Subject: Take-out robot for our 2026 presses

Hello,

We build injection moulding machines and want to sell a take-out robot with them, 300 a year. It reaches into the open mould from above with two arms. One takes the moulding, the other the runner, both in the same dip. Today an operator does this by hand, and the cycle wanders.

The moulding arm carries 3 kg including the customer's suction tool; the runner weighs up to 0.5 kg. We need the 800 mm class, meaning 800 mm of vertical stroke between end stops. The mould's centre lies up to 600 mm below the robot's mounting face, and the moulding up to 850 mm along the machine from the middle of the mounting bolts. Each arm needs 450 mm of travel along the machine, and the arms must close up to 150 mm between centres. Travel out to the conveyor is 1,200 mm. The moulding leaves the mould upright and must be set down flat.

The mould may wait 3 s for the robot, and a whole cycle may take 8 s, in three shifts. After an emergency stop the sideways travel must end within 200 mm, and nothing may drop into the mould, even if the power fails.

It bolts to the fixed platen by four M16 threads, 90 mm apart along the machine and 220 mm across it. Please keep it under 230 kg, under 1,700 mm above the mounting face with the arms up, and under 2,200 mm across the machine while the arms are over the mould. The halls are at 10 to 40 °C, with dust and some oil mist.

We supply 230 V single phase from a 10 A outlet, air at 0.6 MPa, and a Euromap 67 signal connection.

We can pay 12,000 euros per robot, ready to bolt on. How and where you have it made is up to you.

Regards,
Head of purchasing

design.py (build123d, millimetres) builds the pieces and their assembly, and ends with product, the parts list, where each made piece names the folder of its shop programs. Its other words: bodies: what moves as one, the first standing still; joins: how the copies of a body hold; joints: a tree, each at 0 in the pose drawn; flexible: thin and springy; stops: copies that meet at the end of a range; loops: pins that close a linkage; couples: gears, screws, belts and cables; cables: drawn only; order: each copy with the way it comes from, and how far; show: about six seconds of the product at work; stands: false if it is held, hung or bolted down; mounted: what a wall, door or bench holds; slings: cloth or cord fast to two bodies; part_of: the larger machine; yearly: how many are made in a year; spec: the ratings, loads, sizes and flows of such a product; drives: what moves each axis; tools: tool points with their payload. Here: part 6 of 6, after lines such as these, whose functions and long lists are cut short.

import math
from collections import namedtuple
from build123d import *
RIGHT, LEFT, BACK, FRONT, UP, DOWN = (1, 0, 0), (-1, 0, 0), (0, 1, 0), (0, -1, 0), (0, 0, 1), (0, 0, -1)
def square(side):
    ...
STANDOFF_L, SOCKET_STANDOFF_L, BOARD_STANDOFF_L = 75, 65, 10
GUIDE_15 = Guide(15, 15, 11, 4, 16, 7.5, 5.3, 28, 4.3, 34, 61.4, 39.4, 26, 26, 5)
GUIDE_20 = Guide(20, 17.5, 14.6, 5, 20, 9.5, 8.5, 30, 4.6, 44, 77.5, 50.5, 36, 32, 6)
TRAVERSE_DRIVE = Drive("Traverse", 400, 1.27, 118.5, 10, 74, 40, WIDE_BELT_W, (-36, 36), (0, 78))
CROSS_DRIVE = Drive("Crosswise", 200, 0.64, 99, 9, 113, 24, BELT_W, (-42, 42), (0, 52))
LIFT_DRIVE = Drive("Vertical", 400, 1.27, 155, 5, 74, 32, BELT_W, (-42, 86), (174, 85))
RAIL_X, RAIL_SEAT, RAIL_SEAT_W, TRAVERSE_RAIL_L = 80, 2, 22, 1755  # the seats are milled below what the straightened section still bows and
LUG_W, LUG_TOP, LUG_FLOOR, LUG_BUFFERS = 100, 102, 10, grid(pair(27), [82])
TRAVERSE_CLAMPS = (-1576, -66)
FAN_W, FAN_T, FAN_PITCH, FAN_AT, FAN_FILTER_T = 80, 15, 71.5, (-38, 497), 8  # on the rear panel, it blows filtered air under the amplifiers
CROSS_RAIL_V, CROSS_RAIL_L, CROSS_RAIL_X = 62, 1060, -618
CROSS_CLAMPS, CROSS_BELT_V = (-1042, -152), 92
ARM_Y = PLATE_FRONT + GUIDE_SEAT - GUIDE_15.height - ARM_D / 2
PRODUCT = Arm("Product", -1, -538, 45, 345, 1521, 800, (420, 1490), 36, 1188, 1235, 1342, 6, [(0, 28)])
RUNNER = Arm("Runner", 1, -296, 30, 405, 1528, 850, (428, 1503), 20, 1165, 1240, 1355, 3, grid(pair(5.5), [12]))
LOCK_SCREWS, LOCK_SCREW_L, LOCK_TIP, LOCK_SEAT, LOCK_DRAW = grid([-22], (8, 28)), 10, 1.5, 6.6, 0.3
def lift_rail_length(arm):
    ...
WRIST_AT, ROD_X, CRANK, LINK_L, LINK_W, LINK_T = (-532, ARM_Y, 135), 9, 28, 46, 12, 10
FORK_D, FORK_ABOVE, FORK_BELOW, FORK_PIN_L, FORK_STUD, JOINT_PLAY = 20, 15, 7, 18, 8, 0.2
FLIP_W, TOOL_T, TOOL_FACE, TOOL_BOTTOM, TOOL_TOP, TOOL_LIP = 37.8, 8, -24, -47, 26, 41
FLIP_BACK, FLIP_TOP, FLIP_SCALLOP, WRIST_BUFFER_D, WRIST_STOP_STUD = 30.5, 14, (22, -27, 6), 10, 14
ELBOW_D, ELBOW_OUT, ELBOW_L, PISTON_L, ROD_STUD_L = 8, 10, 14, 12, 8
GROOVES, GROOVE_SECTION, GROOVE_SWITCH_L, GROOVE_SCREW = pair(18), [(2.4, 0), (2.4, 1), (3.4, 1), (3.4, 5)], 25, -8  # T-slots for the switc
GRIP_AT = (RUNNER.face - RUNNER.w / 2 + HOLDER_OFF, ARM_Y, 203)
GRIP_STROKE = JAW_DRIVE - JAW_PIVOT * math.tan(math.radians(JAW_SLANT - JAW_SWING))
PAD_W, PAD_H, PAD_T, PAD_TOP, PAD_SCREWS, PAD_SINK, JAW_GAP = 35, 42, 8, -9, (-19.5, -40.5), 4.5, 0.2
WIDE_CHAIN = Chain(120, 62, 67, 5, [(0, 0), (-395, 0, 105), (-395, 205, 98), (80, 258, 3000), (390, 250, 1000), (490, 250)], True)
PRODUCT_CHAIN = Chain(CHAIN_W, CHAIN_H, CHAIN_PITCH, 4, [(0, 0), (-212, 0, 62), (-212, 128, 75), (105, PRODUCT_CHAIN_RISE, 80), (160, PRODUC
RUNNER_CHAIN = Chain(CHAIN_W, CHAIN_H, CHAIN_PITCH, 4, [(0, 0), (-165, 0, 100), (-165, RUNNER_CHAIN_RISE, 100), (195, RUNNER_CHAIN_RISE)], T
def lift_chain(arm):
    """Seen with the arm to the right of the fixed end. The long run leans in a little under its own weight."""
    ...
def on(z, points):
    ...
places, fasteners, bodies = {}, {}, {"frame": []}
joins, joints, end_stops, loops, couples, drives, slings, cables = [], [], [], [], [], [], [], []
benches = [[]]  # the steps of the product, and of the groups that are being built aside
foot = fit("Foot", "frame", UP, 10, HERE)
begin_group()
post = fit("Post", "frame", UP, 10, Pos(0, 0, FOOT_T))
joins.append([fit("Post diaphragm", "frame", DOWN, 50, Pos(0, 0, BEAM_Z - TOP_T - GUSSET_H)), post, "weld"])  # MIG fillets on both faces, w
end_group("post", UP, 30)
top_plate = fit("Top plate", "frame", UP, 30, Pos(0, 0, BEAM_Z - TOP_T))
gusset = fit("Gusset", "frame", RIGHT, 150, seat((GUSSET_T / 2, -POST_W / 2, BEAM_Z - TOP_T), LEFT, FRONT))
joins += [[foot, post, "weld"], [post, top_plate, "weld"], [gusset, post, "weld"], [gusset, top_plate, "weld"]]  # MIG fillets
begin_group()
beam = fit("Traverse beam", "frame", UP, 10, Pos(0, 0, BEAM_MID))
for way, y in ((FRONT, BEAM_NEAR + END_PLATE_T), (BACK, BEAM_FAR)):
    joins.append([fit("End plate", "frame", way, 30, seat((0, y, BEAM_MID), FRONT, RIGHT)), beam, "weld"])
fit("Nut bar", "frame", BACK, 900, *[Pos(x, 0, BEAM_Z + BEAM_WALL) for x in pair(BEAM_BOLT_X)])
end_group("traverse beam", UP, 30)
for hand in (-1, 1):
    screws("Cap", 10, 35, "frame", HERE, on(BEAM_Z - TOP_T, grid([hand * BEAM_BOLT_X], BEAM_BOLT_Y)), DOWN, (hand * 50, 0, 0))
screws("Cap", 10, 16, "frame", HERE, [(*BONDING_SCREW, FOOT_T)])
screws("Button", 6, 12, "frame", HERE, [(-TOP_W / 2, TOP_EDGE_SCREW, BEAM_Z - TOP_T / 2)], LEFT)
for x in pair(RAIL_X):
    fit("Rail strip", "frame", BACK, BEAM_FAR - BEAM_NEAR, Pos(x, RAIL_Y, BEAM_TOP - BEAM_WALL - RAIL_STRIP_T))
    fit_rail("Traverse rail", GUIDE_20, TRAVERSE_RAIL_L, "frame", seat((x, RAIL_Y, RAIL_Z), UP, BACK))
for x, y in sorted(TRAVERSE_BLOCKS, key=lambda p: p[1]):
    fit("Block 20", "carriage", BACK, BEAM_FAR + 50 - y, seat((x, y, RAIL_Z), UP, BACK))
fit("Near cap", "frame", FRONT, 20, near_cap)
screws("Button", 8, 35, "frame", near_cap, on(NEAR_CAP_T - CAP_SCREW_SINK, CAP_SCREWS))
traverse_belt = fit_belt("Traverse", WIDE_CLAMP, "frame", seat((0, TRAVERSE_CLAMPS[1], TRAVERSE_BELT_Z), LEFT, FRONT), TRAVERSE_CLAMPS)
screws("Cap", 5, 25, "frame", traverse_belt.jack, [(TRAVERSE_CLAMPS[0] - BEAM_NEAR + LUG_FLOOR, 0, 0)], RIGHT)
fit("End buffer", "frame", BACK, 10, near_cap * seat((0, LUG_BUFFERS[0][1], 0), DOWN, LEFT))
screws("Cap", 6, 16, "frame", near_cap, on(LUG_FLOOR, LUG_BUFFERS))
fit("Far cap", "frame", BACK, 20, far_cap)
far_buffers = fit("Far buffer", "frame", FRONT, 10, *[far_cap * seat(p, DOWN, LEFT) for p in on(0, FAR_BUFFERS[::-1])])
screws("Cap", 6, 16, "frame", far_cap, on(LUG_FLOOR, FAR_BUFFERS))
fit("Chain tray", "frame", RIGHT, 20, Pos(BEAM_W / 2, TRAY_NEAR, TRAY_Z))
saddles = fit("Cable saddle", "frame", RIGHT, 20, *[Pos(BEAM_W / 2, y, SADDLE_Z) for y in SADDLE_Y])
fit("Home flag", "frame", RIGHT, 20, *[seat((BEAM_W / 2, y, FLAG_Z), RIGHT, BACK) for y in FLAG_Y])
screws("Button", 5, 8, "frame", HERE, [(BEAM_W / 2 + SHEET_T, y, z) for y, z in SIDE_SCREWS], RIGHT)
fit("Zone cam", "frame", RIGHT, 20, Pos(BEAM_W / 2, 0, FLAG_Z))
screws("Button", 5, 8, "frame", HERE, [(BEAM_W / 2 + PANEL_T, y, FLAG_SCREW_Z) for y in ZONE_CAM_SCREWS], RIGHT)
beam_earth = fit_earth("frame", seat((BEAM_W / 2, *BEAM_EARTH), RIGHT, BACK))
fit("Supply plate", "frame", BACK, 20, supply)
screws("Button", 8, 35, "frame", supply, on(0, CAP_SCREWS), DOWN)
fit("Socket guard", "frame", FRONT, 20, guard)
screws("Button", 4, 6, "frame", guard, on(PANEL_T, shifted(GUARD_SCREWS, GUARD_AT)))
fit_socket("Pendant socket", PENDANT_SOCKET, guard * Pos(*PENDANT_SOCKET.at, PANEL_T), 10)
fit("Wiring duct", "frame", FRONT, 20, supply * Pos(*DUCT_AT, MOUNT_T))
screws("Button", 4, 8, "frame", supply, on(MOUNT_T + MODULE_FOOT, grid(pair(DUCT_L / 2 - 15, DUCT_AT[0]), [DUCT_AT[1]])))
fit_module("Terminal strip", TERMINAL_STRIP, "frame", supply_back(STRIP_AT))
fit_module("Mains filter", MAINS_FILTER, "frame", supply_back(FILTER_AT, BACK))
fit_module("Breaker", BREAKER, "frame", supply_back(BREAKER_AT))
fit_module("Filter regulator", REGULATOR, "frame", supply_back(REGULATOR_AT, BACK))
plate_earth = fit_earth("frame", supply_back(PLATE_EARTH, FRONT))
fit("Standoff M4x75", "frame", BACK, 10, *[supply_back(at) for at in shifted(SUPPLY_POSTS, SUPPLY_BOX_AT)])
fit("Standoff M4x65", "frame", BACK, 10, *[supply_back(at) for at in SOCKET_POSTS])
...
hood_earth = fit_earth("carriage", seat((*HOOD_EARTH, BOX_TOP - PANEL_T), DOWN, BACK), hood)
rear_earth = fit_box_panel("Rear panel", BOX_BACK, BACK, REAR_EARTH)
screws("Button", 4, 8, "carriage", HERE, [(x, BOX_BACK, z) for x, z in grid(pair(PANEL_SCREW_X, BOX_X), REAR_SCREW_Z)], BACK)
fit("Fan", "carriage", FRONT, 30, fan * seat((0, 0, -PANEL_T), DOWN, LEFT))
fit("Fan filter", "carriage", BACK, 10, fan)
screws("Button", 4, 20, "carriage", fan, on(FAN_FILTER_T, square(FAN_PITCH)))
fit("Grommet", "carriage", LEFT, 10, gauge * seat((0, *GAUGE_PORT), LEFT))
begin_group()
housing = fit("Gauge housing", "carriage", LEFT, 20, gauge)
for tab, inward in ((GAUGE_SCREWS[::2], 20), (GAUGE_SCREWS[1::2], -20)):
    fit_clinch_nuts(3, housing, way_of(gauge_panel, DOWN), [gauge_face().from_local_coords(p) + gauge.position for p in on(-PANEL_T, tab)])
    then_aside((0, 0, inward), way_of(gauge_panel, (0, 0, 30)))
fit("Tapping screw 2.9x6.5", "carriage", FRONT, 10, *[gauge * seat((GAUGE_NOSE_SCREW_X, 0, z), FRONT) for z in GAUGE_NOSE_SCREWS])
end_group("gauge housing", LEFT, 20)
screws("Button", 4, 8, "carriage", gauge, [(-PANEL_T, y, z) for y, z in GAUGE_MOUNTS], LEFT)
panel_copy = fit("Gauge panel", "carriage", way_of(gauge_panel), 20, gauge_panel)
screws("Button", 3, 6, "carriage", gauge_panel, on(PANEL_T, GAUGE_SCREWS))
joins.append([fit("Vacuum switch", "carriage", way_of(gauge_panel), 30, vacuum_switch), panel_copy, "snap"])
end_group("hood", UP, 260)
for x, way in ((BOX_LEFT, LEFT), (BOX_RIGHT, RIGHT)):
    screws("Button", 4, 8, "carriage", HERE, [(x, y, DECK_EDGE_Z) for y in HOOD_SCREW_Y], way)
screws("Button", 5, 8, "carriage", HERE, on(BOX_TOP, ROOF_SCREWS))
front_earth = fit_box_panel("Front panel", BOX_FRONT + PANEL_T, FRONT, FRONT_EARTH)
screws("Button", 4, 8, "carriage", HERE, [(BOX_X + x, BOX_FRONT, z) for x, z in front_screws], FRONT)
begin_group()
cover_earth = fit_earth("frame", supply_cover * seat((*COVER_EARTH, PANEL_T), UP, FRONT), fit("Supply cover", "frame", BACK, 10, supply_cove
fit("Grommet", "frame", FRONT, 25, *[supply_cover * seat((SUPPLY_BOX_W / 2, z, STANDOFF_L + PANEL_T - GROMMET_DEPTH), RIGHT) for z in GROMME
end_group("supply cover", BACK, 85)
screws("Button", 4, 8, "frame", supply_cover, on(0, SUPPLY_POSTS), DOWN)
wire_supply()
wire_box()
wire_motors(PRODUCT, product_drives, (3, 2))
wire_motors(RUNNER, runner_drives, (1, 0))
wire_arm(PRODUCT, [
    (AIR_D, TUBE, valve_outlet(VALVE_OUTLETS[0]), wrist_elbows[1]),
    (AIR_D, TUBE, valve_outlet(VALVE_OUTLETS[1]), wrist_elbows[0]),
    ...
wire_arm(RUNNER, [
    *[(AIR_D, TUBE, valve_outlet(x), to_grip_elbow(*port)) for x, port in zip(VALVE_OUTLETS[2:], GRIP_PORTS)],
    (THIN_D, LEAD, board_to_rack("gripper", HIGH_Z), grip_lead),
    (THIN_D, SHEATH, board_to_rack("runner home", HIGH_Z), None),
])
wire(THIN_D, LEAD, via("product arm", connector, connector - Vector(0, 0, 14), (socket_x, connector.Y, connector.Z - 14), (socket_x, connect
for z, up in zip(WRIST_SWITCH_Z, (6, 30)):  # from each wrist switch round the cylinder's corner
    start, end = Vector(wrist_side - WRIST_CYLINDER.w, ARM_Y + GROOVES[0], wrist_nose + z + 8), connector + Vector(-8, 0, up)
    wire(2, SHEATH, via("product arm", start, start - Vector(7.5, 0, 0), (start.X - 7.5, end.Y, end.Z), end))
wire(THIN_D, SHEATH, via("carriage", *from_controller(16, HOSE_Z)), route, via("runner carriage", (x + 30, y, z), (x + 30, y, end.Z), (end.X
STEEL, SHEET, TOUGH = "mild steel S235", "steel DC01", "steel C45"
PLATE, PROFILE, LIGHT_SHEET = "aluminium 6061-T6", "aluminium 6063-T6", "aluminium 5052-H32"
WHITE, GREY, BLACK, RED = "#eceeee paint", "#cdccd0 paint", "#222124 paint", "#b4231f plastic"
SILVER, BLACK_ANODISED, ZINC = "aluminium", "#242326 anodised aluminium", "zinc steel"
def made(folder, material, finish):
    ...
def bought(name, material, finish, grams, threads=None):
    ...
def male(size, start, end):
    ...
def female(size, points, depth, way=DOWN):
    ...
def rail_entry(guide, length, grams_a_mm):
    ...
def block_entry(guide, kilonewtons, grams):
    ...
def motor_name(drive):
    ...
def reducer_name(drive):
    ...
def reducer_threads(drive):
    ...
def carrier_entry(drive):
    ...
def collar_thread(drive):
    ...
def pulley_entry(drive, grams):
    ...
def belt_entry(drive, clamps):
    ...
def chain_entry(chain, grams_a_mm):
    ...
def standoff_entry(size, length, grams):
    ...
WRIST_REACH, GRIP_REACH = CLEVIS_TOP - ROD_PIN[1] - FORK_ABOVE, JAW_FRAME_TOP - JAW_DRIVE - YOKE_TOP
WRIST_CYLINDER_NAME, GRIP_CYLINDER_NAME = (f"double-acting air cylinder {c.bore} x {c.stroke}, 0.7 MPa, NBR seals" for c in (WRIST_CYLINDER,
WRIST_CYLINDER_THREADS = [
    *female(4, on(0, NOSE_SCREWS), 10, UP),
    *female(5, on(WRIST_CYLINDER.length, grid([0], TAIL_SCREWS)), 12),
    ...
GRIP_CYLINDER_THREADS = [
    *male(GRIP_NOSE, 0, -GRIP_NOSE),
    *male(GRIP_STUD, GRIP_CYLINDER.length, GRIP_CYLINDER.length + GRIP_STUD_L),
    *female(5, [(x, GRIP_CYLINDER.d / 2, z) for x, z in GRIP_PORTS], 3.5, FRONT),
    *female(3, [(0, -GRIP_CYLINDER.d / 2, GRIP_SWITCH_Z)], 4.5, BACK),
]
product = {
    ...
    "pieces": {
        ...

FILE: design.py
        "Rear panel": made("rear_panel", SHEET, GREY),
        "Hood": made("hood", SHEET, GREY),
        "Chain ramp": made("chain_ramp", SHEET, GREY),
        "Gauge housing": made("gauge_housing", SHEET, WHITE),
        "Gauge panel": made("gauge_panel", SHEET, WHITE),
        "Root bracket": made("root_bracket", PROFILE, SILVER),
        "Crosswise beam": made("cross_beam", PROFILE, SILVER),
        "Stop bracket": made("stop_bracket", PLATE, SILVER),
        "Limit dog": made("limit_dog", SHEET, ZINC),
        "Belt anchor": made("belt_anchor", PLATE, SILVER),
        "Jack block": made("jack_block", PLATE, SILVER),
        "Crosswise cap": made("cross_cap", "ABS", "#26252a plastic"),
        "Crosswise tray": made("cross_tray", SHEET, GREY),
        "Runner carriage": made("runner_carriage", PLATE, SILVER),
        "Product carriage": made("product_carriage", PLATE, SILVER),
        "Motor shelf": made("motor_shelf", PLATE, SILVER),
        "Runner drive plate": made("runner_drive_plate", PLATE, SILVER),
        "Product drive plate": made("product_drive_plate", PLATE, SILVER),
        "Runner cover": made("runner_cover", LIGHT_SHEET, GREY),
        "Product cover": made("product_cover", LIGHT_SHEET, GREY),
        "Switch hanger": made("switch_hanger", SHEET, ZINC),
        "Chain stay": made("chain_stay", SHEET, ZINC),
        "Chain fin": made("chain_fin", SHEET, ZINC),
        "Chain gantry": made("chain_gantry", SHEET, GREY),
        "Chain tongue": made("chain_tongue", SHEET, GREY),
        "Runner arm": made("runner_arm", PROFILE, SILVER),
        "Product arm": made("product_arm", PROFILE, SILVER),
        "Runner arm cap": made("runner_arm_cap", PLATE, SILVER),
        "Product arm cap": made("product_arm_cap", PLATE, SILVER),
        "Wrist mount": made("wrist_mount", PLATE, SILVER),
        "Clevis": made("clevis", PLATE, SILVER),
        "Rod fork": made("rod_fork", "phosphor bronze", "bronze"),
        "Wrist link": made("wrist_link", "phosphor bronze", "bronze"),
        "Flip block": made("flip_block", PLATE, BLACK_ANODISED),
        "Tool plate": made("tool_plate", PROFILE, BLACK_ANODISED),
        "Hose cover": made("hose_cover", "PA12", "#1c1b1e plastic"),
        "Gripper holder": made("gripper_holder", PLATE, BLACK_ANODISED),
        "Jaw frame": made("jaw_frame", PLATE, BLACK_ANODISED),
        "Jaw yoke": made("jaw_yoke", TOUGH, "blackened steel"),
        "Jaw lever": made("jaw_lever", TOUGH, "blackened steel"),
        "Jaw pad": made("jaw_pad", TOUGH, "blackened steel"),
        "Traverse rail": rail_entry(GUIDE_20, TRAVERSE_RAIL_L, 2.21),
        "Crosswise rail": rail_entry(GUIDE_15, CROSS_RAIL_L, 1.45),
        "Product rail": rail_entry(GUIDE_15, lift_rail_length(PRODUCT), 1.45),
        "Runner rail": rail_entry(GUIDE_15, lift_rail_length(RUNNER), 1.45),
        "Block 20": block_entry(GUIDE_20, 17.8, 300),
        "Block 15": block_entry(GUIDE_15, 11.4, 180),
        "Traverse motor": bought(motor_name(TRAVERSE_DRIVE), "aluminium", "#232125 paint", 1100),
        "Traverse rotor": bought(motor_name(TRAVERSE_DRIVE), "steel", "steel", 300),
        "Traverse reducer": bought(reducer_name(TRAVERSE_DRIVE), "steel", "aluminium", 1200, reducer_threads(TRAVERSE_DRIVE)),
        "Traverse sun": bought(reducer_name(TRAVERSE_DRIVE), "hardened steel", "steel", 110, collar_thread(TRAVERSE_DRIVE)),
        "Traverse carrier": carrier_entry(TRAVERSE_DRIVE),
        "Traverse pulley": pulley_entry(TRAVERSE_DRIVE, 300),
        "Crosswise motor": bought(motor_name(CROSS_DRIVE), "aluminium", "#232125 paint", 660),
        "Crosswise rotor": bought(motor_name(CROSS_DRIVE), "steel", "steel", 300),
        "Crosswise reducer": bought(reducer_name(CROSS_DRIVE), "steel", "aluminium", 1550, reducer_threads(CROSS_DRIVE)),
        "Crosswise sun": bought(reducer_name(CROSS_DRIVE), "hardened steel", "steel", 110, collar_thread(CROSS_DRIVE)),
        "Crosswise carrier": carrier_entry(CROSS_DRIVE),
        "Crosswise pulley": pulley_entry(CROSS_DRIVE, 80),
        "Vertical motor": bought(motor_name(LIFT_DRIVE), "aluminium", "#232125 paint", 1500),
        "Vertical rotor": bought(motor_name(LIFT_DRIVE), "steel", "steel", 300),
        "Vertical reducer": bought(reducer_name(LIFT_DRIVE), "steel", "aluminium", 1200, reducer_threads(LIFT_DRIVE)),
        "Vertical sun": bought(reducer_name(LIFT_DRIVE), "hardened steel", "steel", 110, collar_thread(LIFT_DRIVE)),
        "Vertical carrier": carrier_entry(LIFT_DRIVE),
        "Vertical pulley": pulley_entry(LIFT_DRIVE, 140),
        "Traverse belt": belt_entry(TRAVERSE_DRIVE, TRAVERSE_CLAMPS),
        "Traverse bight": belt_entry(TRAVERSE_DRIVE, TRAVERSE_CLAMPS),
        "Crosswise belt": belt_entry(CROSS_DRIVE, CROSS_CLAMPS),
        "Crosswise bight": belt_entry(CROSS_DRIVE, CROSS_CLAMPS),
        "Product belt": belt_entry(LIFT_DRIVE, PRODUCT.clamps),
        "Product bight": belt_entry(LIFT_DRIVE, PRODUCT.clamps),
        "Runner belt": belt_entry(LIFT_DRIVE, RUNNER.clamps),
        "Runner bight": belt_entry(LIFT_DRIVE, RUNNER.clamps),
        "Traverse chain": chain_entry(WIDE_CHAIN, 2.1),
        "Product chain": chain_entry(PRODUCT_CHAIN, 0.45),
        "Runner chain": chain_entry(RUNNER_CHAIN, 0.45),
        "Product arm chain": chain_entry(lift_chain(PRODUCT), 0.45),
        "Runner arm chain": chain_entry(lift_chain(RUNNER), 0.45),
        "Idler bearing inner ring": {"bought": "BEARING 6001"},
        "Idler bearing outer ring": {"bought": "BEARING 6001"},
        "Wrist bearing inner ring": {"bought": "BEARING 6800"},
        "Wrist bearing outer ring": {"bought": "BEARING 6800"},
        "Idler pin": bought("shoulder screw 12 x 40, M10, ISO 7379, 12.9", "hardened steel", "black steel", 60, male(10, 0, -16)),
        "Wide idler pin": bought("shoulder screw 12 x 50, M10, ISO 7379, 12.9", "hardened steel", "black steel", 69, male(10, 0, -16)),
        "Wrist pin": bought("shoulder screw 10 x 50, M8, ISO 7379, 12.9", "hardened steel", "black steel", 45, male(8, 0, -13)),
        "Shim 10x13x1": bought("shim ring 10 x 13 x 1", "steel", "steel", 0.4),
        "Shim 12x18x1": bought("shim ring 12 x 18 x 1", "steel", "steel", 1.1),
        "End washer": bought("countersunk shaft end washer 22 x 3.5, M5", "steel", "black steel", 9),
        "Set screw M3x5": {"bought": "ISO4026 M3x5"},
        "Cone screw M6x10": bought("set screw with cone point M6 x 10, ISO 4027, 45H", "hardened steel", "black steel", 1.5, male(6, 0, -LOCK_SCREW_L)),
        "Tapping screw 2.9x6.5": {"bought": "TAPPING 2.9x6.5"},
        "Thin nut M5": {"bought": "ISO4035 M5"},
        "Thin nut M8": {"bought": "ISO4035 M8"},
        "Thin nut M16": {"bought": "ISO4035 M16"},
        "Lock nut M4": {"bought": "ISO10511 M4"},
        "Lock nut M5": {"bought": "ISO7040 M5"},
        "Clinch nut M3": {"bought": "CLINCH M3"},
        "Clinch nut M4": {"bought": "CLINCH M4"},
        "Window trim": bought("clip-on edge trim for 1.5 sheet, 280 long", "rubber", "black rubber", 8),
        "Slot trim": bought("clip-on edge trim for 1.5 sheet, 145 long", "rubber", "black rubber", 4),
        "Earth stud": {"bought": "STUD M4x10", "finish": GREY},
        "Toothed washer": bought("toothed lock washer M4, DIN 6797 A", "spring steel", ZINC, 0.1),
        "Ring terminal": bought("insulated ring lug M4 for a 2.5 mm2 earth wire", "copper, tinned", "tin", 0.8),
        "Earth bar": bought("earth bar, 6 ways to 6 mm2", "brass", "brass", 70),
        "Cable tie": bought("nylon tie for a flat bundle, 4.8 wide, 220 N", "PA6", "black plastic", 1.5),
        "Wrist buffer": bought("urethane stop 10 x 8 on an M5 stud", "polyurethane on steel", "black rubber", 3, male(5, 0, -8)),
        "Wrist stop": bought("urethane stop 10 x 8 on an M5 x 14 stud", "polyurethane on steel", "black rubber", 4, male(5, 0, -WRIST_STOP_STUD)),
        "Dowel 6x20": {"bought": "ISO2338 6x20"},
        "Dowel 6x18": {"bought": "ISO2338 6x18"},
        "Dowel 6x36": {"bought": "ISO2338 6x36"},
        "Dowel 4x20": bought("hardened dowel pin 4 m6 x 20, steel, ISO 8734", "hardened steel, 60 HRC", "ground steel", 2),
        "Dowel 4x30": bought("hardened dowel pin 4 m6 x 30, steel, ISO 8734", "hardened steel, 60 HRC", "ground steel", 3),
        "Standoff M4x75": standoff_entry(4, STANDOFF_L, 26),
        "Standoff M4x65": standoff_entry(4, SOCKET_STANDOFF_L, 23),
        "Standoff M3x10": standoff_entry(3, BOARD_STANDOFF_L, 2),
        "Buffer": bought("urethane stop 16 x 8 on an M5 stud", "polyurethane on steel", "black rubber", 5, male(5, 0, -8)),
        "Spacing bumper": bought("steel stop pin 12 x 50 with a urethane cap, M5 stud", "polyurethane on steel", RED, 42, male(5, 0, -8)),
        "End buffer": bought("urethane buffer 90 x 22 x 20 on a steel back, tapped M6", "polyurethane on steel", "black rubber", 130, female(6, [(x, 0, 0) for x, _ in LUG_BUFFERS], 7, UP)),
        "Far buffer": bought("urethane buffer 26 x 20 x 25 on a steel back, tapped M6", "polyurethane on steel", "black rubber", 35, female(6, [(0, 0, 0)], 7, UP)),
        "Rail stop": bought("urethane stop block 28 x 12 x 15 with a steel sleeve", "polyurethane on steel", "black rubber", 8),
        "Proximity switch": bought("inductive proximity switch 17 x 17 x 28, 8 mm on all metals, 24 V 10 mA", "ABS", RED, 20),
        "Press socket": bought("Euromap 67 panel socket, housing 32 A, 50 contacts, 250 V 10 A", "aluminium", BLACK, 280),
        "Mains inlet": bought("mains panel inlet, 2 poles and earth, 250 V 16 A", "PA6-GF30 V0", "#55555a plastic", 60),
        "Pendant socket": bought("panel socket for the pendant, 12 contacts, 24 V 2 A", "PA6-GF30 V0", "#b9bcc0 plastic", 50),
        "Wiring duct": bought("wiring duct 20 x 20, 180 long", "PVC", "black plastic", 35),
        "Grommet": {**bought("rubber push-in grommet for a 16 mm hole, 16 x 12, 1.5 mm panel", "rubber", "black rubber", 1.4), "flexible": True},
        "Terminal strip": bought("mains terminal strip, 2 ways and 5 for earth, 400 V 24 A, IP20", "PA6 V0", "grey plastic", 75),
        "Mains filter": bought("mains filter 250 V 16 A", "steel", "steel", 230),
        "Filter regulator": bought("air filter regulator G1/4, 0.05 to 0.8 MPa, with pressure switch, check valve and lockable exhaust", "aluminium", "#d8d8d8 paint", 220),
        "Valve block": bought("valve manifold with three 5/2 solenoid valves, 24 V 1 W a coil, the wrist's with two coils", "aluminium", "#d8d8d8 paint", 420),
        "Vacuum ejector": bought("vacuum ejector, nozzle 1.0, -85 kPa", "PBT-GF30", "#d8d8d8 plastic", 60),
        "Braking resistor": bought("braking resistor 50 ohm 80 W, aluminium case", "aluminium", "aluminium", 120),
        "Servo amplifier": bought("AC servo amplifier 230 V, 400 W, 2.6 A rated, 8 A peak, with two safe-torque-off inputs, dynamic brake and a 24 V brake output", "aluminium", "#3a3a3e plastic", 800),
        "Motion controller": bought("five-axis motion controller with a 50-way press interface, pendant port and 8 inputs, 24 V 10 W", "PC-ABS V0", "#3a3a3e plastic", 520),
        "Safety relay": bought("two-channel emergency stop relay, PL e, 3 prompt and 5 delayed contacts of 6 A, feedback loop, 24 V 3 W", "PA6 V0", "#e0b81c plastic", 320),
        "Power supply": bought("enclosed power supply 230 V to 24 V, 75 W, 3.2 A, terminal cover IP20", "aluminium", "aluminium", 300),
        "Contactor": bought("contactor 230 V 18 A with mirror contact, coil 24 V 3 W, IP20", "PA6 V0", "grey plastic", 330),
        "Breaker": bought("circuit breaker, 2 poles, 230 V C10, IP20", "PA6 V0", "white plastic", 220),
        "Junction box": bought("sensor junction box, 8 ways, 24 V 2 A", "ABS", "#8d8d92 plastic", 120),
        "Fan": bought("axial fan 80 x 80 x 15, 24 V 2 W, 55 m3/h", "PBT-GF30", "black plastic", 60, female(4, on(0, square(FAN_PITCH)), FAN_T, UP)),
        "Fan filter": bought("filter guard with felt mat for an 80 mm fan", "ABS", "black plastic", 25),
        "Vacuum switch": bought("digital vacuum switch with panel adapter, 24 V 1 W", "PBT-GF30", "#b9bcc0 plastic", 45),
        "Wrist cylinder": bought(WRIST_CYLINDER_NAME, "aluminium", "aluminium", 480, WRIST_CYLINDER_THREADS),
        "Wrist piston": bought(WRIST_CYLINDER_NAME, "stainless steel", "steel", 110, male(FORK_STUD, -WRIST_REACH, -WRIST_REACH - ROD_STUD_L)),
        "Gripper cylinder": bought(GRIP_CYLINDER_NAME, "aluminium", BLACK_ANODISED, 190, GRIP_CYLINDER_THREADS),
        "Gripper piston": bought(GRIP_CYLINDER_NAME, "stainless steel", "steel", 18, male(4, -GRIP_REACH, -GRIP_REACH - ROD_STUD_L)),
        "Flow control elbow": bought("push-in elbow with flow control, M5, 4 mm tube", "PBT-GF30", "black plastic", 6, male(5, 0, -3)),
        "Vacuum coupling": bought("push-in bulkhead coupling M8, 6 mm tube", "brass", "nickel", 8, male(8, 0, 12)),
        "Wrist switch": bought("magnetic cylinder switch for a T-slot, 24 V 10 mA", "PBT-GF30", "black plastic", 2, female(3, [(GROOVE_SCREW, 0, 0)], 4.8)),
        "Wrist connector": bought("sensor distributor, 2 ways, 24 V", "PBT-GF30", "#a08068 plastic", 14),
        "Runner switch": bought("solid-state magnetic cylinder switch on a slotted foot, 0.2 mm hysteresis, 24 V 10 mA", "PBT-GF30", "black plastic", 8),
        "Tool socket": bought("tool signal socket, 4 poles, 24 V", "PBT-GF30", "#55555a plastic", 10),
        **fasteners,
    },
    "bodies": bodies,
    "joins": joins,
    "joints": joints,
    "stops": end_stops,
    "loops": loops,
    "couples": couples,
    "slings": slings,
    "drives": drives,
    "tools": [
        {"on": "Tool plate-1", "at": (WRIST_AT[0] + TOOL_FACE, ARM_Y, WRIST_AT[2] + (TOOL_TOP + TOOL_BOTTOM) / 2), "payload_kg": 3},
        {"on": "Jaw pad-1", "at": (GRIP_AT[0], ARM_Y, GRIP_AT[2] + PAD_TOP - PAD_H / 2), "payload_kg": 0.5},
    ],

    # Rails. 230 V 10 A, from the press's fused outlet: mains inlet, filter, breaker C10, terminal strip, traverse chain (3 x 1.5 mm2); from there to the power
    #   supply, and through two contactors in series to the five amplifiers. 24 V 3.2 A: power supply, IO board (fuse 3.15 A), controller, and on to the
    #   safety relay and along the bus cable to the amplifiers' logic; 2.1 A in all. 5 V 0.1 A: the IO board's own regulator.
    # Motors. Amplifier 5 drives the traverse, 4 and 3 the product arm's crosswise and vertical, 2 and 1 the runner arm's; 8 A peak, on 7 mm
    #   power cables of 4 x 0.75 mm2, with two more cores for the vertical motors' brakes (0.3 A). Each encoder has a 6 mm cable to its amplifier,
    #   and keeps its count of turns with the power off. The amplifiers share their DC link, and amplifier 5 switches the braking resistor.
    # IO board. Inputs: three home switches, two crosswise limits by the junction box, two wrist switches by their connector and the tool socket, the
    #   gripper's switch and the vacuum switch. Outputs: four valve coils and the fan. It talks to the controller by RS-485.
    # Controller. The press's cable (36 x 0.25 mm2) and the pendant's (12 x 0.25 mm2) run unbroken from their sockets to its plugs, and so do the leads of the
    #   zone switch, the switch between the carriages and the regulator's pressure switch. It lets an arm down only on the home flag with the mould open, or
    #   on the zone cam, and frees the mould only when switch and encoder agree that the arms are up or outside.
    # Stop. The stop buttons of the pendant and of the press hold the safety relay on two channels. Its prompt contacts cut the valve coils' supply and have
    #   the controller brake all axes: the traverse stops from full speed in 0.11 s and 55 mm. After 0.4 s its delayed contacts drop both contactors, whose mirror
    #   contacts it checks at each reset, and cut the brakes' 24 V and both safe-torque-off inputs of every amplifier. Without torque or mains an amplifier
    #   shorts its motor. Unpowered, the wrist's valve stays as it is, the jaws stay shut and the ejector sucks, so that nothing is dropped.
    # Earth. From the inlet to the terminal strip, and from there by wires of their own to supply plate, supply cover and beam, and along
    #   the chain to the earth bar on the rack; from the bar to deck, hood and both panels. Amplifiers and motors have an earth core.
    "cables": cables,
    "order": benches[0],
    # One cycle: over the parting line, down into the mould, in to the moulding, pull back, up, out of the press, drop the runner, set the product down, home.
    "show": [
        {"move": {"product crosswise": -160, "runner crosswise": -120}, "seconds": 0.4},
        {"move": {"product vertical": -700, "runner vertical": -740, "gripper": GRIP_STROKE}, "seconds": 0.8},
        {"move": {"product crosswise": -260, "runner crosswise": -10}, "seconds": 0.4},
        {"move": {"gripper": 0}, "seconds": 0.2},
        {"move": {"product crosswise": -160, "runner crosswise": -120}, "seconds": 0.4},
        {"move": {"product vertical": 0, "runner vertical": 0}, "seconds": 0.7},
        {"move": {"traverse": -1200, "wrist": 90}, "seconds": 1.9},
        {"move": {"product vertical": -600, "gripper": GRIP_STROKE}, "seconds": 0.6},
        {"move": {"product vertical": 0, "gripper": 0}, "seconds": 0.6},
        {"move": {"traverse": 0, "wrist": 0, "product crosswise": 0, "runner crosswise": 0}, "seconds": 1.9},
    ],
    "stands": False,
    "mounted": ["Foot-1"],
    "part_of": "injection moulding machine",
    "spec": {
        "grams": 180000,
        "volts": 230,
        "watts": 2000,
    },
}
